Visit note: robot car chassis for schools and hobby shops

The customer makes moulded and pressed components for teaching kits and wants a complete product of its own: a four-wheel robot car chassis with its drive, sold without electronics. Pupils add their own controller, battery and sensors, solder their own leads and write the code. Plan on 10,000 a year. It is a cheap product, and cost decides most arguments.

What it has to do:
- Carry 0.5 kg and turn on the spot with it, on classroom floors, in damp climates too.
- Run from 6 V, reach at least 0.6 m/s at the tread with the wheels free, and draw no more than 11 W in steady straight running.
- Survive a held wheel. Some users connect 9 V, so the drive must take 0.24 N m at a wheel without stripping.
- Stay within 220 x 210 x 90 mm and 450 g, bare, with at least 18 mm of ground clearance.
- Take boards and sensors of many hole spacings on M2.5 or M3 screws without drilling. A battery pack 55 mm wide and 15 mm high must fit beneath the controller.
- Let pupils pull wheels off and push them on by hand.

Schools already own drawers of hobby gearmotors and wheels, and these must interchange with ours one for one. That fixes the 1:48 ratio, a body 18.6 mm thick, two M3 through holes 17.5 mm apart and 21 mm from the axle, and an output shaft 5.4 mm across with flats 3.7 mm apart, standing 9 mm out of both sides.

The customer has a toolroom, turning and milling, plastics moulding, presses, a paint line and assembly benches. It buys castings, extrusions, springs, rubber goods, small motors, fasteners, circuit boards and packaging from regular suppliers.

---

**What turning on the spot costs**

A steered axle can't turn a car on the spot, so I fix all four wheels straight and run the two sides against each other. The tyres then scrub sideways, and that is the hardest ordinary load. At the limits of the note the car weighs 0.95 kg, or 2.33 N a wheel with the load centred. With a friction of 0.85, a wheelbase of 126 mm and a track of 159 mm, each wheel needs 0.85 x 2.33 x 63/79.5 x 0.0335 = 0.053 N m. A short wheelbase and a wide track both help.

A size 130 brushed motor is the cheap choice: 9,100 rpm free on 6 V, 5.7 mN m at stall. Through 1:48, with about 0.55 of the torque surviving the gears, it stalls at 5.7 x 47.7 x 0.55 = 150 mN m at the wheel. Turning takes a third of that. One motor a side with a belt to the second wheel would need 0.106 N m, 70% of stall, and would add a belt drive. So each wheel gets its own gearmotor, and the four are identical.

**The gearmotor**

A worm would give 1:48 in one mesh. At a likely efficiency of 0.35 it stalls at 96 mN m, so turning would take more than half of that. I use four meshes instead: 26/8, 36/9, 22/15 and 20/8, together 47.7. The first is a crown gear, which turns the drive through a right angle so that the motor lies along the chassis. A motor in line with the axle would stick out 27 mm inward, where the shaft's second end has to stand.

Behind the motor's pinion, the gears share two axes 11.25 mm apart: a 2 mm steel pin and the output shaft, on which the idler gear runs loose. The teeth grow with the torque, from module 0.5 to 0.6 and 0.8. At 0.24 N m the output gear sees 28 N across a tooth tip: 6 x 28.2 x 1.23 / (2.8 x 1.18²) = 53 MPa. With module 0.5 on the same centres the force stays and the tooth shrinks, which gives about 85 MPa, past the 65 at which acetal yields. The highest stress is on the idler's pinion: 6 x 12.6 x 1.19 / (1.85 x 0.93²) = 56 MPa. That puts the whole load on one tip, where two pairs really share it, but leaves out friction, which adds load. The nylon wheel it drives sees 39 MPa, and moist nylon yields at about 45. Both margins are thin, and friction may use them up: with the 0.55 spread evenly over four meshes, they become 56/0.86 = 65 and 39/0.86 = 45 MPa. How far the pairs share must be worked out; if too little, the nylon wheel needs a wider face than its 1.85 mm, for which the idler's pinion, 3.35 mm long, has room.

Acetal and nylon alternate along the train, so no mesh runs like on like. Nylon swells in damp air, so the two nylon gears on the pin get 0.3 mm of end play above them.

The housing is two ABS halves, parted through the motor's axis, so every gear can be laid in from one side. The shaft runs directly in them, with 0.2 mm of play. The wheel-side bore carries most: 2.33 + 2.8 + 4.3 = 9.4 N from weight, overhang and scrub, and in a turn up to 6 N more from the gear's teeth. I lengthen it both ways, into the cored output gear and into a ring outside, to 3.15 mm of bearing. At 15 N that makes about 0.9 MPa, which greased plastic should take at this low speed; its wear is to be tested. A soft TPU strap hooks over both halves and keeps the motor in its collar.

**Hanging the drives**

A bent steel bracket, 20 mm wide and 1.6 thick, bolts between gearmotor and deck. It is symmetric, and the gearmotor only turns over, so one of each serves all corners. Weight and scrub put 196 N mm into the foot at its weakest row of holes, where 13.6 mm of steel remains: 34 MPa, against a yield of 235. At 40,000 a year it comes off a progressive die and is painted.

**Decks that take any board**

Steel sheet 1.5 mm thick would make the two decks about 213 g and the car about 530 g, over the limit. Laser-cut plastic needs 2.5 m of cut for the lower deck's slots alone. Moulded ABS gives every slot for nothing once the tool is paid for, and the decks weigh 66 g.

Both decks are 4 mm thick on a 14 mm grid, with slots 3.1 x 7 mm lengthwise and crosswise: 142 in the lower deck, 52 in the upper. Slots beat round holes because a screw can shift 3.9 mm to meet a board. Shallow pockets on both faces leave 2.2 mm of plastic between them. With 5 N in the middle of the 84 mm between brackets, the lower deck sags about 0.12 mm.

The upper deck covers the rear 56 mm on four brass posts 20 mm long. Between posts there is 61 mm. Above the bracket screws' heads, which stand 3 mm up, there is 17 mm.

**Wheels**

The bracket ends 13 mm below the axle. A 67 mm tyre puts the axle at 33.5 mm and leaves 20.5 mm underneath. The tyre is hollow natural rubber, stretched on to an ABS rim between two flanges. The rim's socket clears the shaft by 0.05 mm, except for two narrow pads that are 0.09 mm tight. They spring the hub slightly oval, and I estimate about 40 N to push a wheel on. A plain press all round would leave the force to the moulding tolerance.

**Leads, assembly and service**

The motors' solder tags face the middle of the chassis, and leads come up through the slots. The two motors of a side go in parallel to one driver channel.

Each pinion is pressed on its motor. Into the gear case go pin, crown gear, motor, idler, compound gear and output shaft, in that order; then grease, cover, two tapping screws and the strap. Two M3 x 25 screws hold the bracket. The four drives go under the deck on three screws each, then posts, upper deck and wheels. To change a gearmotor, pull the wheel, unsolder the two leads and undo the two long screws.

**Against the note**

- Size: met, 193 x 185 x 78 mm of the 220 x 210 x 90 allowed, over the tyres and the top screw heads.
- Mass: 385 g of the 450 by adding up the pieces; to be weighed.
- Ground clearance: met, 20.5 mm under the brackets for the 18 asked.
- Payload and turning: 0.053 N m needed, 0.15 at stall; to be tested on carpet, and in damp air for the swelling of the nylon gears. Turning draws about 12.7 W, so it is for short spells. The M2.5 and M3 screws and the nuts are only blackened and can rust in damp air; they must be ordered zinc-plated.
- Speed: 9,100/47.7 = 191 rpm, or 0.67 m/s, before the gears' own drag, for which the note's 0.6 leaves a tenth; to be tested.
- Steady draw: met, under 11 W. Even at 0.04 N m a wheel, a drag of 0.04/(2.33 x 0.0335) = 0.51 of the weight and far more than level rolling takes, a motor draws 0.16 + 1.04 x 0.04/0.15 = 0.44 A, and four draw 10.6 W.
- Held wheel on 9 V: not yet met, for want of fuses and of the sum for the gears' load sharing; the gears are to be tested. The idler's pinion and the wheel it drives are the weak spots, and the tyre may creep round on the rim first. The motor itself will overheat if left stalled, and pupils can touch it; before any car is sold, each motor must have its own resettable fuse fitted, and tested both to trip at stall and to carry a turn's 12.7/(4 x 6) = 0.53 A, since one for the whole supply won't notice a single blocked wheel. Which fuse has still to be worked out: the usual kind trips at about twice what it holds, here 1.06 A, and a stalled motor on 6 V draws 1.2 A cold, but only 1.2/(1 + 0.0039 x 50) = 1.0 A once its winding is 50 degrees warmer.
- Screws and battery pack: M2.5 and M3 fit every slot that no bracket or post covers. The pack fits with 2 mm above it, so screws over it need thin heads below and their nuts on top. Some boards will reach only two or three slots; which ones has to be worked out from their hole patterns.
- Interchange: met on ratio (47.7), holes (17.5 mm apart, 21 from the axle) and shaft (5.4 mm, flats 3.7, 9 out), and on thickness at the mounting faces (18.6). A flat bracket would have to clear the strap's hook, which stands 1.1 mm out on either side, and on the wheel side also a ring round the shaft, 0.6 mm out, and a pip over the gear pin, 1.9 mm out. Whether the schools' own brackets do, and whether their wheels and shafts fit ours, isn't shown; samples must be measured before release.
- Wheels by hand: not yet met at the tight end, and to be tested. With both press diameters held to ±0.04 mm I expect most to take 15 to 80 N, and the top of that is hard for a child. Before the rim is released, its hub and press must change so that a child can manage the tightest wheel and the loosest still stays on. Less press alone won't do, as the loosest pair has only 0.09 - 0.08 = 0.01 mm. A softer hub with more press would even out the force; how thin its wall can be and still take 0.24 N m has to be worked out. The model still has the unchanged hub and press, and it lacks the motors' fuses.
- Cost: not costed; tools and pieces must be priced at 10,000 a year before release.

Two trade-offs remain. The brackets' clearance holes let an axle toe in or out by up to about 1.6 degrees, so the axles must be set parallel before tightening, in a jig still to be designed. The long screws are a standard length, and their tips stand 2.4 mm out of the nuts.

design.py (build123d, millimetres) builds the pieces and their assembly, and ends with product, the parts list, where each made piece names the folder of its shop programs. Its other words: bodies: what moves as one, the first standing still; joins: how the copies of a body hold; joints: a tree, each at 0 in the pose drawn; flexible: thin and springy; couples: gears, screws, belts and cables; rolls: how it runs on the floor; cables: drawn only; order: each copy with the way it comes from, and how far; show: about six seconds of the product at work; along: threaded on before the wire is fixed; carries: the load of its use; yearly: how many are made in a year; spec: the ratings, loads, sizes and flows of such a product; drives: what moves each axis; tools: tool points with their payload; tolerances: datums, sizes and fits that matter, by piece. Part 1 of 2:

FILE: design.py
"""Four-wheel skid-steer robot chassis: two slotted decks, four 1:48 gearmotors on brackets, four wheels."""
from collections import namedtuple
from math import acos, asin, cos, degrees, pi, radians, sin, tan

from build123d import *


DRAFT = 1  # degrees, on moulded walls
PLAY = 0.2  # on the diameter of moulded running fits
SEAT_PLAY = 0.05  # a side, where one piece only locates another
THRUST_GAP, END_PLAY = 0.05, 0.15  # under each gear, which lies toward the case; over the two acetal gears
NYLON_END_PLAY = 0.3  # over the two nylon gears on the pin, which swell in damp air
PIN_PLAY = 0.1  # on the diameter of the gears that run on the ground steel pin
PINION_PRESS = 0.03  # on the diameter
PRESS_BAND = 0.04  # plus or minus, on each moulded diameter of a press fit
LEAD_IN = 0.3

# Decks
GRID = 14
DECK_ROWS, LOWER_COLUMNS, UPPER_COLUMNS = 8, 10, 4
DECK_T, DECK_CORNER, DECK_EDGE = 4, 5, 0.3
SLOT_L, SLOT_W = 7, 3.1
POCKET, POCKET_CORNER, POCKET_DEPTH, POCKET_SLOPE = 7.4, 1.3, 0.9, 35
DIMPLE_D, DIMPLE_DEPTH, DIMPLE_AT = 3.4, 0.5, 2 * GRID

# Posts and their thin-headed screws
POST_AF, POST_L, POST_CHAMFER = 4.5, 20, 0.2
POST_THREAD, POST_PITCH, POST_TAP_DRILL, POST_THREAD_L = 2.5, 0.45, 2.05, 7  # thread length
POST_Y = 2.5 * GRID - (SLOT_L - SLOT_W) / 2  # in the round inner ends of their slots, which bear post and head on three sides; evenly placed
POST_SCREW_L, POST_SCREW_HEAD, POST_SCREW_HEAD_H = 10, 4.5, 0.7  # length and flat underside

# Gearbox: the output axis is z, the motor lies toward +x, the wheel toward +z
BOX_L, BOX_H, BOX_W, BOX_WALL, BOX_CORNER, BOX_EDGE = 37, 22.4, 18.6, 1.2, 4, 0.4
BOX_DRAFT = 0.6
BOX_NOSE = -BOX_H / 2
BOX_END = BOX_NOSE + BOX_L
BOX_SIDE = BOX_W / 2
BOX_FLOOR = BOX_SIDE - BOX_WALL
MOUNT_X, MOUNT_Y, MOUNT_HOLE, MOUNT_BOSS_D = 21, 8.75, 3.1, 5.2  # for M3
TAB_L, TAB_W, TAB_T, TAB_HOLE = 5, 5, 2.6, 2
COLLAR_L, COLLAR_D, COLLAR_WALL, COLLAR_BLEND = 12.5, 22.2, 0.9, 2.5
COLLAR_END = BOX_END + COLLAR_L
HOOK_X, HOOK_L, HOOK_W, HOOK_LIP, HOOK_GAP, HOOK_T, HOOK_WINDOW = 31.5, 3.2, 4.8, 0.8, 0.9, 1, 1.2
PEG_AT, PEG_D, PEG_L, PEG_BOSS_D, PEG_CORE_D = 8.2, 1.8, 3, 3.6, 1.4
CASE_SCREW_X, CASE_SCREW_Y, CASE_SCREW_BOSS_D = 23.3, 5.3, 4.4
CASE_SCREW_D, CASE_SCREW_L, CASE_SCREW_PILOT, CASE_SCREW_SINK_D, CASE_SCREW_SEAT = 1.7, 14, 1.4, 3.4, 7.3  # length
END_PEG_X, END_PEG_Y, END_PEG_D = 24, 8.8, 1.4  # the pair of pegs at the motor's end
PIP_D, PIP_H = 4, 1.9
MARK_D, MARK_DEPTH, CASE_MARK_AT, STRAP_MARK_X = 2, 0.1, (3.5, 3), 45  # the moulds' round marks on case and strap
PIN_D, PIN_L, PIN_FOOT, PIN_SEAT_D, PIN_BOSS_D = 2, 18, -8.2, 2.02, 4.4  # trapped between the halves
SHAFT_BOSS_D, BEARING_RING_H = 7.8, 0.6  # the wheel-side bearing runs on into a ring outside the cover

# Gear train, 26/8 x 36/9 x 22/15 x 20/8 = 47.7; the module grows with the torque
# The tips are long enough to keep each mesh in contact when the bearings' whole play parts it.
Teeth = namedtuple("Teeth", "count module shift tip_d root_d")
PINION, CROWN_TEETH = Teeth(8, 0.5, 0.5, 5.3, 3.1), 26
CROWN_PINION, IDLER = Teeth(9, 0.5, 0.55, 5.9, 3.4), Teeth(36, 0.5, -0.55, 18.9, 16.4)
IDLER_PINION, COMPOUND = Teeth(15, 0.6, 0, 10.5, 7.6), Teeth(22, 0.6, 0.25, 14.7, 11.8)
COMPOUND_PINION, OUTPUT = Teeth(8, 0.8, 0.3, 8.3, 5), Teeth(20, 0.8, -0.25, 17.3, 14)
PRESSURE_ANGLE, BACKLASH, ROOT_ROUND = 20, 0.12, 0.35  # degrees; in modules
PIN_X = IDLER.module * (CROWN_PINION.count + IDLER.count) / 2
IDLER_HUB_D, IDLER_WEB_D, IDLER_WEB_T = 7.3, 14, 1.2
OUTPUT_WEB_D, OUTPUT_WEB_T = 10, 1.3  # the cover's bearing reaches down to this web
GATES, GATE_AT, GATE_DIMPLE_D, GATE_DIMPLE_DEPTH = 3, 4, 1.8, 0.4  # each loose gear's gates lie sunk in dimples
PINION_FACE, PINION_HUB_D, PINION_HUB_L = 3.6, 4.6, 3.4
CROWN_BACK, CROWN_ROOT, CROWN_TIP = -4.3, -2.8, -1.65
CROWN_PINION_FROM, CROWN_PINION_TO, CROWN_SHANK_D, CROWN_NECK_D = -1.4, 1.9, 6, 3.35  # the round lengths below and above its pinion
CROWN_INNER, CROWN_OUTER, CROWN_D, CROWN_BACKLASH = 6.3, 7.2, 14.7, 0.08  # radii between which the teeth stand; the disc
IDLER_FOOT, IDLER_BACK, IDLER_STEP = -4.4, -1.1, 1.6
COMPOUND_BACK, COMPOUND_STEP, COMPOUND_TOP = 2.9, 4.75, BOX_FLOOR - NYLON_END_PLAY
OUTPUT_BACK, OUTPUT_TOP = 5, 7.9
CROWN_TOP, IDLER_TOP, OUTPUT_WEB = COMPOUND_BACK - THRUST_GAP, OUTPUT_BACK - THRUST_GAP, OUTPUT_BACK + OUTPUT_WEB_T
SHAFT_D, SHAFT_FLATS, SHAFT_OUT, SHAFT_FLAT_L, SHAFT_CORE_D = 5.4, 3.7, 9, 8, 2
SHAFT_GRIP, SHAFT_TIP_DRAFT = 4.5, 1.5  # the flats are parallel over the grip, and drafted beyond it
SHAFT_END = BOX_SIDE + SHAFT_OUT
SHAFT_SHOULDER = SHAFT_END - SHAFT_FLAT_L
COMPOUND_RATIO = -OUTPUT.count / COMPOUND_PINION.count
IDLER_RATIO = -COMPOUND.count / IDLER_PINION.count
CROWN_RATIO = -IDLER.count / CROWN_PINION.count
ROTOR_RATIO = CROWN_TEETH / PINION.count

# Size 130 motor, to the FA-130 outline: its front face is z = 0, its tags point to +y
MOTOR_D, MOTOR_FLATS, MOTOR_L, CAN_L, CAN_WALL = 20.1, 15.1, 25, 20, 0.5
MOTOR_NOSE_D, MOTOR_NOSE_L, MOTOR_BOSS_D, MOTOR_BOSS_L = 6.15, 1.6, 10, 2
BOSS_SLOT_AT, BOSS_SLOT_L, BOSS_SLOT_W, BOSS_WELL_D, BOSS_SINK = 3, 5.5, 1, 3.4, 0.8  # a slot in the end boss, and a well round the shaft
ROTOR_SHAFT_D, ROTOR_FRONT, ROTOR_REAR, ROTOR_BORE = 2, 9.5, -28.2, 2.05
KNURL_RIBS, KNURL_D, KNURL_L = 8, 2.06, 2.8  # a fine straight knurl, under the pinion's hub only and clear of its teeth
CAP_ROUND, CAP_WALL, CAP_SPIGOT, CAP_GROOVE_W, CAP_GROOVE_DEPTH, CAN_TAB_L = 2.5, 1.2, 1, 3.2, 1.6, 1.4
TAG_X, TAG_L, TAG_W, TAG_HOLE, TAG_BEND, BRUSH_T, BRUSH_Z = 5.2, 3.2, 2, 1.2, 60, 0.2, -21.6
ARMATURE_D, ARMATURE_L, ARMATURE_Z, AIR_GAP, MAGNET_L, MAGNET_W = 12.6, 9, -9.5, 0.4, 12, 10
POLE_W, SHOE_T, SHOE_GAP, COIL_T, COIL_FROM, COIL_TO = 2, 1, 1.8, 1.3, 2.1, 4.7
COMMUTATOR_D, COMMUTATOR_FROM, COMMUTATOR_TO, BUSH_D = 3.2, -17.5, -23.7, 5
COLLAR_FLAT = MOTOR_FLATS / 2 + SEAT_PLAY + COLLAR_WALL

# Motor strap
STRAP_T, STRAP_W, STRAP_BEND, STRAP_RING_D, STRAP_RAMP, STRAP_BLEND = 0.8, 8, 2.4, 16, 3, 0.7
EAR_L, EAR_W, EAR_CORNER, EAR_BAR, WINDOW_L, WINDOW_W, WINDOW_CORNER = 10, 12.5, 1.5, 2, 5, 6.5, 0.5
STRAP_STRETCH = 0.4  # the strap is moulded this much short of its hooks

# Bracket
BRACKET_W, BRACKET_T, BRACKET_BEND, BRACKET_CORNER = 20, 1.6, 1.3, 3.5
BRACKET_DROP, BRACKET_H, BRACKET_FOOT = 15.5, 28.5, 21  # drop: from the deck to the axle
BRACKET_HOLE = 3.2  # ISO 273 fine, for M3: the screws locate bracket and gearbox
FOOT_SPARE, FOOT_MIDDLE, FOOT_OUTER, FOOT_SPREAD = 6.5, 10.4, 15.5, 5.5  # three rows of holes, from the upright's back; the first is spare, the second at its slot's end
NOTCH_MOUTH_W, NOTCH_ROOT_W, NOTCH_DEPTH, NOTCH_MOUTH_R, NOTCH_ROOT_R = 11.6, 8.4, 3.4, 2, 3.5
BRACKET_SCREW_L, NUT_AF, NUT_H = 10, 5.5, 2.4
MOTOR_SCREW_L = 25  # the standard length that fills the nut; its tip stands out instead of lying flush

# Wheel: its axis is z, its middle plane z = 0, its face toward +z
TYRE_D, TYRE_W, TYRE_WALL = 67, 26, 2.4  # wall
TREAD_CROWN, TYRE_SHOULDER, TREAD_FROM, TYRE_LIP = 33, 4, 29, 0.5  # radii of the section; where the cross grooves end
TREAD_BLOCKS, CROSS_GROOVE_W, CROSS_GROOVE_DEPTH = 43, 0.9, 0.7
RING_GROOVES, RING_GROOVE_W, RING_GROOVE_DEPTH, GROOVE_DRAFT = (-8.2, -3.7, 0, 3.7, 8.2), 0.8, 0.6, 10
RIM_D, RIM_W, FLANGE_T, FLANGE_TAPER, FLANGE_ROUND = 53, 25, 1.5, 0.2, 0.6
BARREL_FRONT_BORE, BARREL_BACK_BORE, BARREL_DRAFT = 44.6, 45.4, 0.3  # draft: what each bore widens toward its mouth, a side
BARREL_D, TYRE_STRETCH = 48.6, 1.6  # the beads are moulded this much under the barrel
LEDGE_BORE, LEDGE_Z, LEDGE_T = 41.4, 9.5, 1.5
SPOKES, SPOKE_TIP_W, SPOKE_TAPER, SPOKE_ROOT, SPOKE_SAG, SPOKE_WALL = 5, 5.2, 12.5, 4.5, 1.2, 1.3
WELL_BACK, SPOKE_BACK, SPOKE_HEEL, SPOKE_ROUND = 5, 8.8, 3, 0.5  # levels of the star's back; radius of its front edges
CHANNEL_FROM, CHANNEL_TO, CHANNEL_END_Z = 10.6, 20.4, 9.4
SPOKE_DIMPLE_AT, SPOKE_DIMPLE_R, SPOKE_DIMPLE_DEPTH = 15, 1.3, 0.9  # a spherical hollow
WELL_D, WELL_FLOOR_D, WELL_DEPTH, HUB_CAP_D, HUB_CAP_SINK, HUB_CAP_EDGE = 18.2, 16.6, 6, 10, 3.5, 0.3
LUG_AT, LUG_D, LUG_TOP_D, LUG_H = 6.7, 1.4, 1, 1.2
HUB_D, HUB_ROOT_D, HUB_CORE_D, HUB_RIB_T, HUB_RIB_R, HUB_RIB_L = 8.4, 9, 3.4, 1, 5.6, 14
# The socket clears the shaft, taper included. Only a narrow pad on each round side grips, and springs the hub oval: about 40 N puts a wheel on or takes it off.
SOCKET_PLAY, PAD_PRESS, PAD_W, PAD_RAMP = 0.05, 0.09, 1.6, 1  # play and press on the diameter
RIM_FACE = RIM_W / 2
RIM_PARTING = (SPOKE_BACK + CHANNEL_END_Z) / 2

# Layout
BRACKET_X, BRACKET_Y, TRACK = 3 * GRID, 43.5, 159
AXLE_X, AXLE_Z = BRACKET_X + MOUNT_X, TYRE_D / 2
GEARBOX_Y = BRACKET_Y + BOX_SIDE
WHEEL_OFFSET = TRACK / 2 - GEARBOX_Y
HUB_END = SHAFT_SHOULDER - WHEEL_OFFSET
LOWER_Z = AXLE_Z + BRACKET_DROP
UPPER_X, UPPER_Z = (LOWER_COLUMNS - UPPER_COLUMNS) * GRID / 2, LOWER_Z + DECK_T + POST_L
POSTS = [(UPPER_X + i * GRID, j * POST_Y) for i in (-1, 1) for j in (-1, 1)]
FOOT_HOLES = [(0, FOOT_MIDDLE), *[(i * FOOT_SPREAD, row) for row in (FOOT_OUTER, FOOT_SPARE) for i in (-1, 1)]]
# Each corner: its name, its end (x), its side (y) and the angle at which its wheel stands
CORNERS = [("front left", -1, -1, 54), ("front right", -1, 1, 20), ("rear right", 1, 1, 30), ("rear left", 1, -1, 106)]

LOW = (Align.CENTER, Align.CENTER, Align.MIN)
HIGH = (Align.CENTER, Align.CENTER, Align.MAX)


def level(z, way=1):
    """The plane at height z, facing up (1) or down (-1)."""
    return Plane((0, 0, z), x_dir=(1, 0, 0), z_dir=(0, 0, way))


def lean(height, angle=DRAFT):
    """How far a drafted wall leans over that height."""
    return height * tan(radians(angle))


def journal(z):
    """The output shaft's radius at z, where idler and case run on it; it is drafted toward the inner flats. In the cover it is journal(-z)."""
    return SHAFT_D / 2 + lean(SHAFT_SHOULDER + z, BOX_DRAFT)


def polar(radius, angle):
    return radius * cos(angle), radius * sin(angle)


def both_sides(x, y):
    return (x, y), (x, -y)


def lead_in(diameter, z, way):
    """What a chamfer takes from the mouth of a bore, which runs up (1) or down (-1) from z."""
    with BuildPart() as cone:
        with Locations(level(z, way)):
            Cone(diameter / 2 + LEAD_IN, diameter / 2 - LEAD_IN, 2 * LEAD_IN, align=LOW)
    return cone.part


def flatted(diameter, flats, z=0):
    """A circle with two flats, which face +y and -y."""
    with BuildSketch(level(z)) as outline:
        Circle(diameter / 2)
        Rectangle(diameter + 1, flats, mode=Mode.INTERSECT)
    return outline.sketch


def section(*points):
    """A closed outline of (radius, z) points, to be revolved about z."""
    with BuildSketch(Plane.XZ) as outline:
        with BuildLine():
            Polyline(*points, close=True)
        make_face()
    return outline.sketch


# ---------------------------------------------------------------- decks, posts, bracket

def deck(columns, dimples):
    """A mounting plate on z = 0, pocketed on both faces; its round dimples are on top."""
    with BuildPart() as plate:
        with BuildSketch(level(DECK_T, -1)):
            RectangleRounded(columns * GRID, DECK_ROWS * GRID, DECK_CORNER)
        extrude(amount=DECK_T, taper=DRAFT)
        faces = plate.faces().sort_by(Axis.Z)
        chamfer(faces[0].edges() + faces[-1].edges(), DECK_EDGE)
        with Locations(*[(x, y, DECK_T) for x, y in dimples]):
            Cone(DIMPLE_D / 2 - DIMPLE_DEPTH, DIMPLE_D / 2, DIMPLE_DEPTH, align=HIGH, mode=Mode.SUBTRACT)
        with BuildPart(mode=Mode.PRIVATE) as slot:
            with BuildSketch():
                SlotOverall(SLOT_L + 2 * lean(DECK_T), SLOT_W + 2 * lean(DECK_T))
            extrude(amount=DECK_T, taper=DRAFT)
        with BuildPart(mode=Mode.PRIVATE) as pockets:
            with BuildSketch(level(0), level(DECK_T, -1)):
                RectangleRounded(POCKET, POCKET, POCKET_CORNER)
            extrude(amount=POCKET_DEPTH, taper=POCKET_SLOPE)
        with GridLocations(GRID, GRID, columns, DECK_ROWS - 1):
            add(slot.part, mode=Mode.SUBTRACT)
        with GridLocations(GRID, GRID, columns - 1, DECK_ROWS):
            add(slot.part, rotation=(0, 0, 90), mode=Mode.SUBTRACT)
        with GridLocations(GRID, GRID, columns, DECK_ROWS):
            add(pockets.part, mode=Mode.SUBTRACT)
    return plate.part


def make_lower_deck():
    return deck(LOWER_COLUMNS, both_sides(-DIMPLE_AT, DIMPLE_AT) + both_sides(DIMPLE_AT, DIMPLE_AT))


def make_upper_deck():
    return deck(UPPER_COLUMNS, both_sides(0, DIMPLE_AT))


def make_post():
    corner = POST_AF / 2 / cos(radians(30))
    with BuildPart() as post:
        with BuildSketch():
            RegularPolygon(POST_AF / 2, 6, major_radius=False)
        extrude(amount=POST_L)
        edge, past = corner - POST_CHAMFER, 2 * POST_CHAMFER
        revolve(section((0, 0), (edge, 0), (edge + past, past), (edge + past, POST_L - past), (edge, POST_L), (0, POST_L)), Axis.Z, mode=Mode.INTERSECT)
        Cylinder(POST_TAP_DRILL / 2, POST_L, align=LOW, mode=Mode.SUBTRACT)  # drilled through
        with Locations((0, 0, 0), (0, 0, POST_L - POST_THREAD_L)):
            Cylinder(POST_THREAD / 2, POST_THREAD_L, align=LOW, mode=Mode.SUBTRACT)
    return post.part


def upright_edge():
    """One edge of the bracket's upright, as (x, height, corner radius). Its notch clears the strap's hook."""
    edge, root = BRACKET_W / 2, BRACKET_W / 2 - NOTCH_DEPTH
    return [(edge, BRACKET_DROP - NOTCH_MOUTH_W / 2, NOTCH_MOUTH_R), (root, BRACKET_DROP - NOTCH_ROOT_W / 2, NOTCH_ROOT_R),
            (root, BRACKET_DROP + NOTCH_ROOT_W / 2, NOTCH_ROOT_R), (edge, BRACKET_DROP + NOTCH_MOUTH_W / 2, NOTCH_MOUTH_R), (edge, BRACKET_H, BRACKET_CORNER)]


def make_bracket():
    """The foot lies on z = 0 and runs to +y; the upright's back, which meets the gearbox, is y = 0."""
    knee = BRACKET_BEND + BRACKET_T
    with BuildPart() as bracket:
        with BuildSketch(Plane.YZ):
            with Locations((knee, knee)):
                Circle(knee)
                Circle(BRACKET_BEND, mode=Mode.SUBTRACT)
            Rectangle(knee, knee, align=Align.MIN, mode=Mode.INTERSECT)
        extrude(amount=BRACKET_W / 2, both=True)
        with BuildSketch() as foot:
            with Locations((0, knee)):
                Rectangle(BRACKET_W, BRACKET_FOOT - knee, align=(Align.CENTER, Align.MIN))
            fillet(foot.vertices().group_by(Axis.Y)[-1], BRACKET_CORNER)
            with Locations(*FOOT_HOLES):
                Circle(BRACKET_HOLE / 2, mode=Mode.SUBTRACT)
        extrude(amount=BRACKET_T)
        with BuildSketch(Plane.XZ) as upright:
            rounded = upright_edge() + [(-x, z, radius) for x, z, radius in upright_edge()[::-1]]
            Polygon((BRACKET_W / 2, knee), *[point[:2] for point in rounded], (-BRACKET_W / 2, knee), align=None)
            for x, z, radius in rounded:
                fillet(upright.vertices().sort_by_distance((x, z, 0))[0], radius)
            with Locations((0, BRACKET_DROP - MOUNT_Y), (0, BRACKET_DROP + MOUNT_Y)):
                Circle(BRACKET_HOLE / 2, mode=Mode.SUBTRACT)
        extrude(amount=-BRACKET_T)
    return bracket.part


# ---------------------------------------------------------------- gearbox housing

def box_outline(inset):
    with BuildSketch() as outline:
        with Locations((BOX_NOSE + BOX_L / 2, 0)):
            Rectangle(BOX_L - 2 * inset, BOX_H - 2 * inset)
        fillet(outline.vertices().group_by(Axis.X)[0], BOX_CORNER - inset)
    return outline.sketch


def collar_section(diameter, flat, x, blend=0):
    """The collar across x: round, with flats toward +z and -z."""
    with BuildSketch(Plane.YZ.offset(x)) as outline:
        Circle(diameter / 2)
        Rectangle(diameter + 1, 2 * flat, mode=Mode.INTERSECT)
        if blend:
            fillet(outline.edges().filter_by(GeomType.LINE).vertices(), blend)
    return outline.sketch


def motor_seat(x, wider=0):
    """The room that the collar leaves for the motor's can, across x."""
    return collar_section(MOTOR_D + 2 * (SEAT_PLAY + wider), MOTOR_FLATS / 2 + SEAT_PLAY + wider, x)


def housing_half(shaft_boss, pin_boss, ring=0):
    """What both halves share, above the face z = 0 at which they meet. The two inner bosses end at the given heights; a ring lengthens the bearing outward."""
    with BuildPart() as half:
        extrude(box_outline(0), BOX_SIDE, taper=BOX_DRAFT)
        fillet(half.faces().sort_by(Axis.Z)[-1].edges(), BOX_EDGE)

        # Collar, which takes the motor by its flats
        with BuildPart():
            extrude(collar_section(COLLAR_D, COLLAR_FLAT, BOX_END - BOX_WALL, COLLAR_BLEND), BOX_L)
            with BuildSketch():
                Rectangle(2 * COLLAR_END, 2 * BOX_H)
            extrude(amount=BOX_SIDE, taper=BOX_DRAFT, mode=Mode.INTERSECT)
        with BuildPart(mode=Mode.SUBTRACT):
            extrude(motor_seat(BOX_END - BOX_WALL), BOX_L)
            with BuildSketch(level(-END_PLAY)):
                with Locations((BOX_END - lean(END_PLAY, BOX_DRAFT), 0)):
                    Rectangle(BOX_L, 2 * BOX_H, align=(Align.MIN, Align.CENTER))
            extrude(amount=BOX_SIDE, taper=BOX_DRAFT, mode=Mode.INTERSECT)
        loft([motor_seat(COLLAR_END - 2 * LEAD_IN), motor_seat(COLLAR_END, LEAD_IN)], ruled=True, mode=Mode.SUBTRACT)

        # Nose tab
        with BuildSketch():
            with Locations((BOX_NOSE - TAB_L, 0)):
                RectangleRounded(TAB_L + BOX_WALL, TAB_W, BOX_EDGE, align=(Align.MIN, Align.CENTER))
            with Locations((BOX_NOSE - TAB_L / 2, 0)):
                Circle(TAB_HOLE / 2, mode=Mode.SUBTRACT)
        extrude(amount=TAB_T / 2)

        # Gear room, and in it the bosses of shaft, pin, pegs and screws
        with BuildPart(mode=Mode.SUBTRACT):
            extrude(box_outline(BOX_WALL), BOX_FLOOR, taper=BOX_DRAFT)
            bosses = [([(0, 0)], SHAFT_BOSS_D, shaft_boss), ([(PIN_X, 0)], PIN_BOSS_D, pin_boss), (both_sides(-PEG_AT, PEG_AT), PEG_BOSS_D, 0),
                      (both_sides(MOUNT_X, MOUNT_Y), MOUNT_BOSS_D, 0), (both_sides(CASE_SCREW_X, CASE_SCREW_Y), CASE_SCREW_BOSS_D, 0), (both_sides(END_PEG_X, END_PEG_Y), PEG_BOSS_D, 0)]
            for places, diameter, height in bosses:
                with Locations(level(height)), Locations(*places):
                    Cone(diameter / 2, diameter / 2 + lean(BOX_SIDE - height, BOX_DRAFT), BOX_SIDE - height, align=LOW, mode=Mode.SUBTRACT)

        # Bearing bore, mounting holes, lead-ins and the seat of the motor's nose
        if ring:
            with Locations(level(BOX_SIDE)):
                Cone(SHAFT_BOSS_D / 2, SHAFT_BOSS_D / 2 - lean(ring), ring, align=LOW)
        with BuildSketch():
            Circle(journal(0) + PLAY / 2)
            with Locations(*both_sides(MOUNT_X, MOUNT_Y)):
                Circle(MOUNT_HOLE / 2 + lean(BOX_SIDE, BOX_DRAFT))
        extrude(amount=BOX_SIDE + ring, taper=BOX_DRAFT, mode=Mode.SUBTRACT)
        add(lead_in(2 * journal(-shaft_boss) + PLAY, shaft_boss, 1), mode=Mode.SUBTRACT)
        with Locations((PIN_X, 0)):
            add(lead_in(PIN_SEAT_D, pin_boss, 1), mode=Mode.SUBTRACT)
        with Locations(Plane.YZ.offset(BOX_END)):
            Cylinder(MOTOR_NOSE_D / 2 + SEAT_PLAY, 4 * BOX_WALL, mode=Mode.SUBTRACT)
            add(lead_in(MOTOR_NOSE_D + 2 * SEAT_PLAY, 0, -1), mode=Mode.SUBTRACT)

        # Hook for the strap, with a window under its lip for the mould
        top = COLLAR_FLAT + HOOK_GAP + HOOK_T
        with BuildSketch(Plane.XZ):
            with BuildLine():
                Polyline((HOOK_X + HOOK_L, COLLAR_FLAT), (HOOK_X, COLLAR_FLAT), (HOOK_X, top - HOOK_T), (HOOK_X - HOOK_LIP, top - HOOK_T), (HOOK_X - HOOK_LIP, top), (HOOK_X, top))
                TangentArc((HOOK_X, top), (HOOK_X + HOOK_L, COLLAR_FLAT), tangent=(1, 0))
            make_face()
        extrude(amount=HOOK_W / 2, both=True)
        with Locations((HOOK_X, 0)):
            Box(HOOK_WINDOW, HOOK_W, COLLAR_FLAT, align=(Align.MAX, Align.CENTER, Align.MIN), mode=Mode.SUBTRACT)
    return half.part


def make_gear_case():
    """The half toward the bracket, with the pegs and the screws' pilot holes."""
    with BuildPart() as case:
        add(housing_half(2 * THRUST_GAP - IDLER_FOOT, THRUST_GAP - CROWN_BACK), rotation=(180, 0, 0))
        with Locations(*both_sides(-PEG_AT, PEG_AT)):
            Cylinder(PEG_D / 2, PEG_L, align=LOW)
        with Locations(*both_sides(END_PEG_X, END_PEG_Y)):
            Cylinder(END_PEG_D / 2, PEG_L, align=LOW)
        chamfer(case.edges().group_by(Axis.Z)[-1], LEAD_IN)
        with Locations(level(-BOX_SIDE)), Locations(*both_sides(-PEG_AT, PEG_AT)):
            Cone(PEG_CORE_D / 2, PEG_CORE_D / 2 - lean(BOX_SIDE - PEG_L), BOX_SIDE - PEG_L, align=LOW, mode=Mode.SUBTRACT)
        with BuildSketch(level(0, -1)):
            with Locations(*both_sides(CASE_SCREW_X, CASE_SCREW_Y)):
                Circle(CASE_SCREW_PILOT / 2)
        extrude(amount=BOX_FLOOR, taper=BOX_DRAFT, mode=Mode.SUBTRACT)
        with Locations((PIN_X, 0, PIN_FOOT)):
            Cylinder(PIN_SEAT_D / 2, -PIN_FOOT, align=LOW, mode=Mode.SUBTRACT)
        with Locations((*CASE_MARK_AT, -BOX_SIDE)):
            Cylinder(MARK_D / 2, MARK_DEPTH, align=LOW, mode=Mode.SUBTRACT)
    return case.part


def head_seats():
    """What the cover's face leaves free for the heads of the case screws."""
    with BuildPart() as seats:
        with Locations(level(CASE_SCREW_SEAT)), Locations(*both_sides(CASE_SCREW_X, CASE_SCREW_Y)):
            Cylinder(CASE_SCREW_SINK_D / 2, BOX_SIDE, align=LOW)
    return seats.part


def make_gear_cover():
    """The half toward the wheel; its pip takes the gear pin's end."""
    with BuildPart() as cover:
        add(housing_half(OUTPUT_WEB + END_PLAY, BOX_FLOOR, BEARING_RING_H))
        with Locations((PIN_X, 0, BOX_SIDE)):
            Cone(PIP_D / 2, PIP_D / 2 - lean(PIP_H), PIP_H, align=LOW)
        fillet(cover.edges().group_by(Axis.Z)[-1], BOX_EDGE)
        with Locations((PIN_X, 0)):
            Cylinder(PIN_SEAT_D / 2, PIN_FOOT + PIN_L + PLAY, align=LOW, mode=Mode.SUBTRACT)
        with BuildSketch():
            with Locations(*both_sides(-PEG_AT, PEG_AT)):
                Circle(PEG_D / 2 + SEAT_PLAY + lean(PEG_L, BOX_DRAFT))
            with Locations(*both_sides(END_PEG_X, END_PEG_Y)):
                Circle(END_PEG_D / 2 + SEAT_PLAY + lean(PEG_L, BOX_DRAFT))
            with Locations(*both_sides(CASE_SCREW_X, CASE_SCREW_Y)):
                Circle((CASE_SCREW_D + PLAY) / 2 + lean(CASE_SCREW_SEAT, BOX_DRAFT))
        extrude(amount=BOX_FLOOR, taper=BOX_DRAFT, mode=Mode.SUBTRACT)
        add(head_seats(), mode=Mode.SUBTRACT)
    return cover.part


def strap_loop(grow):
    """The strap from the side: its outside if grow is its thickness, its drafted inside if grow is 0."""
    tip, end, can = HOOK_X - EAR_BAR, BOX_END + MOTOR_L, MOTOR_FLATS / 2 + SEAT_PLAY
    knee, draft = tip + EAR_L + STRAP_RAMP, 0 if grow else BOX_DRAFT
    leg = [(tip, COLLAR_FLAT + grow + lean(EAR_L, draft)), (tip + EAR_L, COLLAR_FLAT + grow), (knee, can + grow + lean(end - knee, draft)), (end + grow, can + grow)]
    with BuildSketch() as loop:
        with BuildLine():
            Polyline(*leg, *[(x, -z) for x, z in leg[::-1]], close=True)
        make_face()
        fillet(loop.vertices().group_by(Axis.X)[-1], STRAP_BEND + grow)
    return loop.sketch


def make_motor_strap():
    """A soft stirrup: its ring goes over the motor's end boss, its ears over the two hooks."""
    tip, end = HOOK_X - EAR_BAR, BOX_END + MOTOR_L
    with BuildPart() as strap:
        with BuildSketch(Plane.XZ):
            add(strap_loop(STRAP_T))
            add(strap_loop(0), mode=Mode.SUBTRACT)
        extrude(amount=EAR_W / 2, both=True)
        with BuildSketch() as leg:
            with Locations((tip, 0)):
                RectangleRounded(EAR_L, EAR_W, EAR_CORNER, align=(Align.MIN, Align.CENTER))
                Rectangle(MOTOR_L, STRAP_W, align=(Align.MIN, Align.CENTER))
            fillet([leg.vertices().sort_by_distance((x, y, 0))[0] for x, y in both_sides(tip + EAR_L, STRAP_W / 2)], STRAP_BLEND)
            with Locations((HOOK_X + STRAP_STRETCH, 0)):
                RectangleRounded(WINDOW_L, WINDOW_W, WINDOW_CORNER, align=(Align.MIN, Align.CENTER), mode=Mode.SUBTRACT)
        extrude(amount=BOX_W, both=True, mode=Mode.INTERSECT)
        with BuildSketch(Plane.YZ.offset(end)):
            Circle(STRAP_RING_D / 2)
            Rectangle(STRAP_W, STRAP_RING_D, mode=Mode.SUBTRACT)
        extrude(amount=STRAP_T)
        with Locations(Plane.YZ.offset(end)):
            Cylinder((MOTOR_BOSS_D + PLAY) / 2, STRAP_T, align=LOW, mode=Mode.SUBTRACT)
        skin = MOTOR_FLATS / 2 + SEAT_PLAY + STRAP_T
        with Locations(level(skin - MARK_DEPTH), level(MARK_DEPTH - skin, -1)), Locations((STRAP_MARK_X, 0)):
            Cylinder(MARK_D / 2, STRAP_T, align=LOW, mode=Mode.SUBTRACT)
    return strap.part


# ---------------------------------------------------------------- gears

def involute(angle):
    return tan(angle) - angle


def base_radius(teeth):
    return teeth.module * teeth.count / 2 * cos(radians(PRESSURE_ANGLE))


def half_tooth(teeth, radius):
    """Half the angle that an involute tooth fills at that radius; it is radial inside the base circle."""
    alpha = radians(PRESSURE_ANGLE)
    at_pitch = (pi / 2 + 2 * teeth.shift * tan(alpha) - BACKLASH / 2) / teeth.count
    return at_pitch + involute(alpha) - involute(acos(min(base_radius(teeth) / radius, 1)))


def spur(teeth, z, gap=False):
    """A spur gear's outline at height z, with rounded roots. It has a tooth on +x, or a gap on -x."""
    root, tip, step = teeth.root_d / 2, teeth.tip_d / 2, 2 * pi / teeth.count
    foot = root + ROOT_ROUND * teeth.module
    start = max(base_radius(teeth), foot)
    with BuildSketch(level(z)) as outline:
        with BuildLine():
            for k in range(teeth.count):
                middle = k * step + gap * (pi + step / 2)
                flank = lambda radius, side, turn=0: polar(radius, middle + turn + side * half_tooth(teeth, radius))
                for side in (-1, 1):
                    if start > foot:
                        Line(flank(foot, side), flank(start, side))
                    ThreePointArc(flank(start, side), flank((start + tip) / 2, side), flank(tip, side))
                ThreePointArc(flank(tip, -1), polar(tip, middle), flank(tip, 1))
                ThreePointArc(flank(foot, 1), polar(root, middle + step / 2), flank(foot, -1, step))
        make_face()
    return outline.sketch


def crown_tooth_section(radius):
    """A crown tooth across that radius: the rack that the motor pinion rolls on there."""
    rolling = radius / ROTOR_RATIO
    slope = tan(acos(base_radius(PINION) / rolling))
    thick = 2 * rolling * (pi / PINION.count - half_tooth(PINION, rolling)) - CROWN_BACKLASH
    root, tip = (thick / 2 - slope * (z + rolling) for z in (CROWN_ROOT, CROWN_TIP))
    with BuildSketch(Plane.YZ.offset(radius)) as outline:
        with BuildLine():
            Polyline((-root, CROWN_ROOT), (root, CROWN_ROOT), (tip, CROWN_TIP), (-tip, CROWN_TIP), close=True)
        make_face()
    return outline.sketch


def gate_dimples(z, radius=GATE_AT):
    """The hollows in a gear's back, at height z, that keep the stubs of its gates off all running faces."""
    with BuildPart() as dimples:
        with Locations(level(z)), PolarLocations(radius, GATES):
            Cone(GATE_DIMPLE_D / 2, (GATE_DIMPLE_D - GATE_DIMPLE_DEPTH) / 2, GATE_DIMPLE_DEPTH, align=LOW)
    return dimples.part


def make_motor_pinion():
    with BuildPart() as pinion:
        extrude(spur(PINION, 0), PINION_FACE, dir=(0, 0, -1))
        with Locations((0, 0, -PINION_FACE)):
            Cone(PINION_HUB_D / 2 - lean(PINION_HUB_L), PINION_HUB_D / 2, PINION_HUB_L, align=HIGH)
        Cylinder((ROTOR_SHAFT_D - PINION_PRESS) / 2, PINION_FACE + PINION_HUB_L, align=HIGH, mode=Mode.SUBTRACT)
        add(lead_in(ROTOR_SHAFT_D - PINION_PRESS, -PINION_FACE - PINION_HUB_L, 1), mode=Mode.SUBTRACT)
    return pinion.part


def make_crown_gear():
    with BuildPart() as gear:
        disc, shank, neck = CROWN_D / 2, CROWN_SHANK_D / 2, CROWN_NECK_D / 2
        revolve(section((0, CROWN_BACK), (disc, CROWN_BACK), (disc, CROWN_ROOT), (shank, CROWN_ROOT), (shank, CROWN_PINION_FROM), (neck, CROWN_PINION_FROM),
                        (neck, CROWN_TOP), (0, CROWN_TOP)), Axis.Z)
        with BuildPart(mode=Mode.PRIVATE) as tooth:
            loft([crown_tooth_section(CROWN_INNER), crown_tooth_section(CROWN_OUTER)], ruled=True)
        with PolarLocations(0, CROWN_TEETH):
            add(tooth.part)
        extrude(spur(CROWN_PINION, CROWN_PINION_FROM, gap=True), CROWN_PINION_TO - CROWN_PINION_FROM, dir=(0, 0, 1))
        Cylinder((PIN_D + PIN_PLAY) / 2, BOX_W, mode=Mode.SUBTRACT)
        add(lead_in(PIN_D + PIN_PLAY, CROWN_BACK, 1), mode=Mode.SUBTRACT)
        add(gate_dimples(CROWN_BACK), mode=Mode.SUBTRACT)
    return gear.part


def idler_gate_radius():
    """The middle of the hub's end."""
    return (IDLER_HUB_D / 2 + journal(IDLER_FOOT) + PLAY / 2) / 2


def make_idler_gear():
    """Runs loose on the output shaft."""
    with BuildPart() as gear:
        with Locations((0, 0, IDLER_FOOT)):
            Cylinder(IDLER_HUB_D / 2, IDLER_BACK - IDLER_FOOT, align=LOW)
        extrude(spur(IDLER, IDLER_BACK), IDLER_STEP - IDLER_BACK, dir=(0, 0, 1))
        extrude(spur(IDLER_PINION, IDLER_STEP), IDLER_TOP - IDLER_STEP, dir=(0, 0, 1))
        with BuildSketch(level(IDLER_BACK)):  # web cored from behind
            Circle(IDLER_WEB_D / 2)
            Circle(IDLER_HUB_D / 2, mode=Mode.SUBTRACT)
        extrude(amount=IDLER_STEP - IDLER_BACK - IDLER_WEB_T, mode=Mode.SUBTRACT)
        with Locations((0, 0, IDLER_FOOT)):
            Cone(journal(IDLER_FOOT) + PLAY / 2, journal(IDLER_TOP) + PLAY / 2, IDLER_TOP - IDLER_FOOT, align=LOW, mode=Mode.SUBTRACT)
        add(lead_in(2 * journal(IDLER_TOP) + PLAY, IDLER_TOP, -1), mode=Mode.SUBTRACT)
        add(gate_dimples(IDLER_FOOT, idler_gate_radius()), mode=Mode.SUBTRACT)
    return gear.part


def make_compound_gear():
    with BuildPart() as gear:
        extrude(spur(COMPOUND, COMPOUND_BACK, gap=True), COMPOUND_STEP - COMPOUND_BACK, dir=(0, 0, 1))
        extrude(spur(COMPOUND_PINION, COMPOUND_STEP, gap=True), COMPOUND_TOP - COMPOUND_STEP, dir=(0, 0, 1))
        Cylinder((PIN_D + PIN_PLAY) / 2, BOX_W, mode=Mode.SUBTRACT)
        add(lead_in(PIN_D + PIN_PLAY, COMPOUND_BACK, 1), mode=Mode.SUBTRACT)
        add(gate_dimples(COMPOUND_BACK), mode=Mode.SUBTRACT)
    return gear.part


def shaft_end(play, length):
    """The flatted end of a TT shaft, standing on z = 0; a socket is larger by its play."""
    with BuildPart() as end:
        extrude(flatted(SHAFT_D + play, SHAFT_FLATS + play), SHAFT_GRIP)
        extrude(end.faces().sort_by(Axis.Z)[-1], length - SHAFT_GRIP, taper=SHAFT_TIP_DRAFT)
    return end.part


def make_output_shaft():
    """The last gear and the double-ended TT shaft, 5.4 with plain flats of 3.7, in one piece."""
    with BuildPart() as shaft:
        extrude(spur(OUTPUT, OUTPUT_BACK), OUTPUT_TOP - OUTPUT_BACK, dir=(0, 0, 1))
        with Locations(level(OUTPUT_WEB)):  # web cored from the cover's side
            Cylinder(OUTPUT_WEB_D / 2, OUTPUT_TOP - OUTPUT_WEB, align=LOW, mode=Mode.SUBTRACT)
        revolve(section((0, -SHAFT_SHOULDER), (SHAFT_D / 2, -SHAFT_SHOULDER), (journal(OUTPUT_BACK), OUTPUT_BACK), (journal(-OUTPUT_WEB), OUTPUT_WEB),
                        (SHAFT_D / 2, SHAFT_SHOULDER), (0, SHAFT_SHOULDER)), Axis.Z)
        for way in (-1, 1):
            add(shaft_end(0, SHAFT_FLAT_L).moved(level(way * SHAFT_SHOULDER, way).location))
        ends = shaft.faces().sort_by(Axis.Z)
        chamfer(ends[0].edges() + ends[-1].edges(), LEAD_IN)
        for way in (-1, 1):  # cored from both ends
            with BuildSketch(level(way * SHAFT_END, -way)):
                Circle(SHAFT_CORE_D / 2)
            extrude(amount=SHAFT_END - BOX_WALL / 2, taper=BOX_DRAFT, mode=Mode.SUBTRACT)
    return shaft.part


# ---------------------------------------------------------------- wheel

def spoke_window():
    """The opening between two spokes, of which the first lies on +x."""
    half, slope, reach = pi / SPOKES, tan(radians(SPOKE_TAPER)), RIM_D / 2
    width_at = lambda x: SPOKE_TIP_W / 2 + (BARREL_FRONT_BORE / 2 - x) * slope
    apex = width_at(0) / (tan(half) + slope)
    edge = Vector(reach, width_at(reach))
    with BuildSketch() as window:
        with BuildLine():
            Polyline((apex, width_at(apex)), edge, polar(RIM_D, half), Vector(edge.X, -edge.Y).rotate(Axis.Z, degrees(2 * half)), close=True)
        make_face()
        fillet(window.vertices().sort_by_distance((0, 0, 0))[0], SPOKE_ROOT)
    return window.sketch


def make_rim():
    flange, barrel, seat = RIM_D / 2, BARREL_D / 2, RIM_FACE - FLANGE_T
    front, back, well = BARREL_FRONT_BORE / 2, BARREL_BACK_BORE / 2, WELL_D / 2
    into_barrel, ledge_back = back + SPOKE_WALL / 2, LEDGE_Z - LEDGE_T
    with BuildPart() as rim:
        # Domed star of spokes
        with BuildSketch(Plane.XZ):
            with BuildLine():
                Polyline((well, RIM_FACE), (0, RIM_FACE), (0, WELL_BACK), (WELL_FLOOR_D / 2 + SPOKE_WALL, WELL_BACK), (well + SPOKE_WALL, SPOKE_BACK),
                         (into_barrel, SPOKE_HEEL), (into_barrel, RIM_FACE - SPOKE_SAG))
                TangentArc((well, RIM_FACE), (into_barrel, RIM_FACE - SPOKE_SAG), tangent=(1, 0))
            make_face()
        revolve(axis=Axis.Z)
        with BuildPart(mode=Mode.INTERSECT):
            with BuildSketch(level(RIM_PARTING), level(RIM_PARTING, -1)):
                Circle(barrel)
                with PolarLocations(0, SPOKES):
                    add(spoke_window(), mode=Mode.SUBTRACT)
            extrude(amount=RIM_PARTING, taper=DRAFT)
        dome = rim.faces().filter_by(lambda face: face.bounding_box().min.Z > LEDGE_Z).sort_by(SortBy.AREA)[-1]
        fillet([edge for edge in dome.outer_wire().edges() if Vector(edge.center().X, edge.center().Y).length < front], SPOKE_ROUND)
        root, tip_w = CHANNEL_FROM, SPOKE_TIP_W / 2 - SPOKE_WALL
        root_w = tip_w + (front - root) * tan(radians(SPOKE_TAPER))
        with BuildPart(mode=Mode.SUBTRACT):  # each spoke is hollow from behind
            with BuildSketch():
                with PolarLocations(0, SPOKES):
                    Polygon((root, -root_w), (back, -tip_w), (back, tip_w), (root, root_w), align=None)
            extrude(amount=RIM_FACE, taper=DRAFT)
            revolve(section((0, 0), (barrel, 0), (barrel, CHANNEL_END_Z), (CHANNEL_TO, CHANNEL_END_Z), (well, seat), (0, seat)), Axis.Z, mode=Mode.INTERSECT)

        # Barrel, with its two flanges and the ledge behind the spokes' tips
        with BuildSketch(Plane.XZ) as ring:
            with BuildLine():
                Polyline((front + BARREL_DRAFT, RIM_FACE), (flange, RIM_FACE), (flange, seat + FLANGE_TAPER), (barrel, seat), (barrel, -seat), (flange, -seat - FLANGE_TAPER), (flange, -RIM_FACE),
                         (back + BARREL_DRAFT, -RIM_FACE), (back, ledge_back), (LEDGE_BORE / 2, ledge_back), (LEDGE_BORE / 2, LEDGE_Z), (front, LEDGE_Z), close=True)
            make_face()
            fillet(ring.vertices().group_by(Axis.Y)[0] + ring.vertices().group_by(Axis.Y)[-1], FLANGE_ROUND)
        revolve(axis=Axis.Z)

        # Sunk centre with its cap and imitation nuts, and a dimple in each spoke
        floor, cap = RIM_FACE - WELL_DEPTH, RIM_FACE - HUB_CAP_SINK
        revolve(section((0, RIM_FACE), (well, RIM_FACE), (WELL_FLOOR_D / 2, floor), (HUB_CAP_D / 2 + lean(cap - floor), floor),
                        (HUB_CAP_D / 2, cap - HUB_CAP_EDGE), (HUB_CAP_D / 2 - HUB_CAP_EDGE, cap), (0, cap)), Axis.Z, mode=Mode.SUBTRACT)
        with Locations(level(floor)), PolarLocations(LUG_AT, SPOKES):
            Cone(LUG_D / 2, LUG_TOP_D / 2, LUG_H, align=LOW)
        with Locations(level(RIM_FACE - SPOKE_DIMPLE_DEPTH)), PolarLocations(SPOKE_DIMPLE_AT, SPOKES):
            Sphere(SPOKE_DIMPLE_R, align=LOW, mode=Mode.SUBTRACT)

        # Ribbed hub, with the socket for a TT shaft
        with Locations((0, 0, HUB_END)):
            Cone(HUB_D / 2, HUB_ROOT_D / 2, WELL_BACK - HUB_END, align=LOW)
        with BuildPart(mode=Mode.PRIVATE) as rib:
            for z, reach, thick in ((WELL_BACK, HUB_RIB_R, HUB_RIB_T + 2 * lean(HUB_RIB_L, BOX_DRAFT)), (WELL_BACK - HUB_RIB_L, HUB_ROOT_D / 2, HUB_RIB_T)):
                with BuildSketch(level(z)):
                    Rectangle(reach, thick, align=(Align.MIN, Align.CENTER))
            loft()
        with PolarLocations(0, SPOKES):
            add(rib.part)
        with Locations((0, 0, HUB_END)):
            add(shaft_end(SOCKET_PLAY, SHAFT_FLAT_L + 2 * LEAD_IN), mode=Mode.SUBTRACT)
        chamfer(rim.faces().sort_by(Axis.Z)[0].inner_wires()[0].edges(), LEAD_IN)
        with BuildPart():  # two grip pads, ramped at the mouth; they run out in the socket's taper
            pad, behind = (SHAFT_D - PAD_PRESS) / 2, SHAFT_D / 2 + LEAD_IN
            revolve(section((behind, HUB_END + LEAD_IN), (pad, HUB_END + PAD_RAMP), (pad, HUB_END + SHAFT_FLAT_L), (behind, HUB_END + SHAFT_FLAT_L)), Axis.Z)
            Box(HUB_D, PAD_W, RIM_D, mode=Mode.INTERSECT)
        with Locations((0, 0, HUB_END)):  # cored up to the cap
            cored = cap - SPOKE_WALL - HUB_END
            Cone(HUB_CORE_D / 2, HUB_CORE_D / 2 - lean(cored, BOX_DRAFT), cored, align=LOW, mode=Mode.SUBTRACT)
    return rim.part


def tyre_outline(inset):
    """The tyre's section, inset from its skin and filled toward the axis."""
    with BuildSketch() as outline:
        with Locations((TYRE_D / 2 - TREAD_CROWN, 0)):
            Circle(TREAD_CROWN - inset)
        Rectangle(TYRE_D, TYRE_W - 2 * inset, align=(Align.MIN, Align.CENTER), mode=Mode.INTERSECT)
        fillet(outline.vertices().sort_by(Axis.X)[2:4], TYRE_SHOULDER - inset)
    return outline.sketch


def make_tyre():
    """A hollow tyre whose two beads grip the rim's barrel, between its flanges."""
    bead, flange, seat = (BARREL_D - TYRE_STRETCH) / 2, RIM_D / 2, RIM_FACE - FLANGE_T
    with BuildPart() as tyre:
        with BuildSketch(mode=Mode.PRIVATE) as ring_grooves:
            for z in RING_GROOVES:  # square to the tread, with drafted sides
                with Locations((TYRE_D / 2 - TREAD_CROWN, 0)), PolarLocations(TREAD_CROWN, 1, start_angle=degrees(asin(z / TREAD_CROWN))):
                    Trapezoid(RING_GROOVE_W + 2 * lean(RING_GROOVE_DEPTH, GROOVE_DRAFT), 2 * RING_GROOVE_DEPTH, 90 - GROOVE_DRAFT, rotation=90)
        with BuildSketch(mode=Mode.PRIVATE) as hollow:
            inner = seat - TYRE_WALL
            Polygon((0, -inner), (flange, -inner), (flange + TYRE_W / 2, -TYRE_W / 2 - inner), (flange + TYRE_W / 2, TYRE_W / 2 + inner), (flange, inner), (0, inner), align=None)
            add(tyre_outline(TYRE_WALL), mode=Mode.INTERSECT)
        with BuildSketch(Plane.XZ) as carcass:
            add(tyre_outline(0))
            Rectangle(2 * flange, 2 * TYRE_W, mode=Mode.SUBTRACT)
            chamfer(carcass.vertices().group_by(Axis.X)[0], TYRE_LIP)
            with Locations((bead, 0)):
                Rectangle(flange - bead, 2 * seat, align=(Align.MIN, Align.CENTER))
            add([hollow.sketch, ring_grooves.sketch], mode=Mode.SUBTRACT)
        revolve(axis=Axis.Z)
        with BuildPart(mode=Mode.PRIVATE) as cross_groove:
            with BuildSketch(Plane.XZ):
                with Locations((TREAD_FROM, 0)):
                    Rectangle(TYRE_W / 2, TYRE_W + 2, align=(Align.MIN, Align.CENTER))
                add(tyre_outline(CROSS_GROOVE_DEPTH), mode=Mode.SUBTRACT)
            extrude(amount=CROSS_GROOVE_W / 2, both=True)
        with PolarLocations(0, TREAD_BLOCKS):
            add(cross_groove.part, mode=Mode.SUBTRACT)
    return tyre.part

# ---------------------------------------------------------------- the bought size 130 motor

def make_motor_can():
    with BuildPart() as can:
        extrude(flatted(MOTOR_D, MOTOR_FLATS), -CAN_L)
        fillet(can.faces().sort_by(Axis.Z)[-1].edges(), CAN_WALL)
        Cylinder(MOTOR_NOSE_D / 2, MOTOR_NOSE_L, align=LOW)
        extrude(flatted(MOTOR_D - 2 * CAN_WALL, MOTOR_FLATS - 2 * CAN_WALL, -CAN_WALL), -CAN_L, mode=Mode.SUBTRACT)
        with Locations((0, 0, MOTOR_NOSE_L - CAN_WALL)):
            Cylinder(BUSH_D / 2, MOTOR_NOSE_L, align=HIGH, mode=Mode.SUBTRACT)
        Cylinder(BUSH_D / 2 - 2 * CAN_WALL, 2 * MOTOR_NOSE_L, mode=Mode.SUBTRACT)
        # Two tabs, bent into the grooves of the end cap
        with BuildSketch(level(-CAN_L + CAN_TAB_L)):
            with PolarLocations(MOTOR_D / 2, 2), GridLocations(1, CAP_GROOVE_W + CAN_WALL, 1, 2):
                Rectangle(4 * CAN_WALL, CAN_WALL)
        extrude(amount=-CAN_TAB_L, mode=Mode.SUBTRACT)
        with Locations(level(-CAN_L)), PolarLocations(MOTOR_D / 2 - CAN_WALL / 2, 2):
            Box(CAP_GROOVE_DEPTH - CAN_WALL, CAP_GROOVE_W - PLAY, CAN_WALL, align=(Align.MAX, Align.CENTER, Align.MAX))
    return can.part


def make_motor_bush():
    with BuildPart() as bush:
        with Locations((0, 0, MOTOR_NOSE_L - CAN_WALL)):
            Cylinder(BUSH_D / 2, MOTOR_NOSE_L, align=HIGH)
            Cylinder(ROTOR_BORE / 2, MOTOR_NOSE_L, align=HIGH, mode=Mode.SUBTRACT)
    return bush.part


def make_motor_magnet():
    with BuildPart() as magnet:
        with BuildSketch(level(ARMATURE_Z)):
            Circle(MOTOR_D / 2 - CAN_WALL)
            Circle(ARMATURE_D / 2 + AIR_GAP, mode=Mode.SUBTRACT)
            Rectangle(MOTOR_D, MAGNET_W, align=(Align.MIN, Align.CENTER), mode=Mode.INTERSECT)
        extrude(amount=MAGNET_L / 2, both=True)
    return magnet.part


def make_motor_end_cap():
    with BuildPart() as cap:
        extrude(flatted(MOTOR_D, MOTOR_FLATS, -CAN_L), CAN_L - MOTOR_L)
        fillet(cap.faces().sort_by(Axis.Z)[0].edges(), CAP_ROUND)
        extrude(flatted(MOTOR_D - 2 * CAN_WALL, MOTOR_FLATS - 2 * CAN_WALL, -CAN_L), CAP_SPIGOT)
        extrude(flatted(MOTOR_D - 4 * CAP_WALL, MOTOR_FLATS - 3 * CAP_WALL, CAP_WALL - MOTOR_L), MOTOR_L, mode=Mode.SUBTRACT)
        with Locations((0, 0, -MOTOR_L)):
            Cylinder(MOTOR_BOSS_D / 2, MOTOR_BOSS_L, align=HIGH)
        with BuildSketch(level(-MOTOR_L - MOTOR_BOSS_L)):
            Circle(BOSS_WELL_D / 2)
            with Locations((0, BOSS_SLOT_AT)):
                Rectangle(BOSS_SLOT_L, BOSS_SLOT_W)
        extrude(amount=BOSS_SINK, mode=Mode.SUBTRACT)
        Cylinder(ROTOR_BORE / 2, 3 * MOTOR_L, mode=Mode.SUBTRACT)
        with Locations(level(-CAN_L)), PolarLocations(MOTOR_D / 2, 2):
            Box(2 * CAP_GROOVE_DEPTH, CAP_GROOVE_W, MOTOR_L, align=HIGH, mode=Mode.SUBTRACT)
        with Locations((-TAG_X, 0, BRUSH_Z), (TAG_X, 0, BRUSH_Z)):
            Box(BRUSH_T, MOTOR_D, TAG_W, align=(Align.CENTER, Align.MIN, Align.CENTER), mode=Mode.SUBTRACT)
    return cap.part


def make_motor_brush():
    """A solder tag outside, a leaf on the commutator inside."""
    touch, knee, out = COMMUTATOR_D / 2, MOTOR_FLATS / 2 - 2 * CAP_WALL, MOTOR_FLATS / 2 + 2 * BRUSH_T
    with BuildPart() as brush:
        with BuildSketch():  # leaf
            path = [(TAG_X - BRUSH_T / 2, out), (TAG_X - BRUSH_T / 2, knee), (touch, touch), (touch, -touch)]
            with BuildLine():
                Polyline(*path, *[(x + BRUSH_T, y) for x, y in path[::-1]], close=True)
            make_face()
        extrude(amount=TAG_W / 2, both=True)
        along = Vector(0, 1).rotate(Axis.Z, -TAG_BEND)
        with BuildSketch(Plane((TAG_X, out - BRUSH_T / 2, 0), x_dir=along, z_dir=along.rotate(Axis.Z, 90))):
            Rectangle(TAG_L - TAG_W / 2, TAG_W, align=(Align.MIN, Align.CENTER))
            with Locations((TAG_L - TAG_W / 2, 0)):
                Circle(TAG_W / 2)
                Circle(TAG_HOLE / 2, mode=Mode.SUBTRACT)
        extrude(amount=BRUSH_T / 2, both=True)
    return brush.part


def make_motor_rotor():
    """The shaft with its three-pole core."""
    with BuildPart() as rotor:
        with BuildSketch(level(ARMATURE_Z)):
            Circle(ARMATURE_D / 2)
            Circle(ARMATURE_D / 2 - SHOE_T, mode=Mode.SUBTRACT)
            with PolarLocations(ARMATURE_D / 2, 3, start_angle=60):
                Rectangle(4 * SHOE_T, SHOE_GAP, mode=Mode.SUBTRACT)
            with PolarLocations(0, 3):
                Rectangle(ARMATURE_D / 2 - SHOE_T / 2, POLE_W, align=(Align.MIN, Align.CENTER))
            Circle(COIL_FROM - PLAY)
        extrude(amount=ARMATURE_L / 2, both=True)
        with Locations((0, 0, ROTOR_REAR)):
            Cylinder(ROTOR_SHAFT_D / 2, ROTOR_FRONT - ROTOR_REAR, align=LOW)
        ends = rotor.faces().sort_by(Axis.Z)
        chamfer(ends[0].edges() + ends[-1].edges(), PLAY)
        with Locations(level(ROTOR_FRONT - PINION_FACE - LEAD_IN)), PolarLocations(0, KNURL_RIBS):
            Box(KNURL_D / 2, PLAY, KNURL_L, align=(Align.MIN, Align.CENTER, Align.MAX))
        with Locations((0, 0, -CAN_WALL - END_PLAY)):  # thrust washer
            Cylinder(COMMUTATOR_D / 2, CAN_WALL, align=HIGH)
    return rotor.part


def make_motor_coil():
    with BuildPart() as coil:
        with BuildSketch(Plane.YZ.offset(COIL_FROM)):
            with Locations((0, ARMATURE_Z)):
                RectangleRounded(POLE_W + 2 * COIL_T, ARMATURE_L + 2 * COIL_T, COIL_T)
                Rectangle(POLE_W, ARMATURE_L, mode=Mode.SUBTRACT)
        extrude(amount=COIL_TO - COIL_FROM)
    return coil.part


def make_motor_commutator():
    with BuildPart() as commutator:
        with BuildSketch(level(COMMUTATOR_FROM)):
            Circle(COMMUTATOR_D / 2)
            Circle(ROTOR_SHAFT_D / 2, mode=Mode.SUBTRACT)
            with PolarLocations(COMMUTATOR_D / 2, 3):
                Rectangle(2 * LEAD_IN, PLAY, mode=Mode.SUBTRACT)
        extrude(amount=COMMUTATOR_TO - COMMUTATOR_FROM)
    return commutator.part


# ---------------------------------------------------------------- standard parts

def cross_recess(top, width, depth):
    with BuildPart() as recess:
        with BuildSketch(level(top)):
            Rectangle(width, width / 4)
            Rectangle(width / 4, width)
        extrude(amount=-depth)
        with Locations((0, 0, top)):
            Cone(width / 6, width / 2, depth, align=HIGH, mode=Mode.INTERSECT)
    return recess.part


def cap_screw(length):
    """ISO 4762 M3."""
    with BuildPart() as screw:
        revolve(section((0, -length), (1.15, -length), (1.5, 0.35 - length), (1.5, 0), (2.75, 0), (2.75, 2.7), (2.5, 3), (0, 3)), Axis.Z)
        with BuildSketch(level(3)):
            RegularPolygon(1.25, 6, major_radius=False)
        extrude(amount=-1.65, mode=Mode.SUBTRACT)
    return screw.part


def make_bracket_screw():
    return cap_screw(BRACKET_SCREW_L)


def make_motor_screw():
    return cap_screw(MOTOR_SCREW_L)


def make_nut():
    """ISO 4032 M3."""
    flat, bevel = NUT_AF / 2, 0.35
    with BuildPart() as nut:
        with BuildSketch():
            RegularPolygon(flat, 6, major_radius=False)
        extrude(amount=NUT_H)
        revolve(section((1.5, 0), (flat, 0), (flat + 0.5, bevel), (flat + 0.5, NUT_H - bevel), (flat, NUT_H), (1.5, NUT_H)), Axis.Z, mode=Mode.INTERSECT)
    return nut.part


def make_post_screw():
    """M2.5 with a thin flat head, which bears flat on the deck."""
    head, shank = POST_SCREW_HEAD / 2, POST_THREAD / 2
    with BuildPart() as screw:
        revolve(section((0, -POST_SCREW_L), (shank - LEAD_IN, -POST_SCREW_L), (shank, LEAD_IN - POST_SCREW_L), (shank, 0), (head, 0),
                        (head, POST_SCREW_HEAD_H - 0.2), (head - 0.2, POST_SCREW_HEAD_H), (0, POST_SCREW_HEAD_H)), Axis.Z)
        add(cross_recess(POST_SCREW_HEAD_H, 2.7, 1.2), mode=Mode.SUBTRACT)
    return screw.part


def make_case_screw():
    """Pan-head tapping screw."""
    shank = CASE_SCREW_D / 2
    with BuildPart() as screw:
        revolve(section((0, -CASE_SCREW_L), (0.15, -CASE_SCREW_L), (shank, 1.35 - CASE_SCREW_L), (shank, 0), (1.6, 0), (1.6, 0.8), (1.1, 1.4), (0, 1.4)), Axis.Z)
        add(cross_recess(1.4, 1.9, 0.9), mode=Mode.SUBTRACT)
    return screw.part


def make_gear_pin():
    """ISO 2338."""
    with BuildPart() as pin:
        Cylinder(PIN_D / 2, PIN_L, align=LOW)
        chamfer(pin.edges().filter_by(GeomType.CIRCLE), 0.2)
    return pin.part


# ---------------------------------------------------------------- where things stand

FLIP = Rot(180, 0, 0)
MOTOR_SEAT = Plane((BOX_END, 0, 0), x_dir=(0, 1, 0), z_dir=(-1, 0, 0)).location
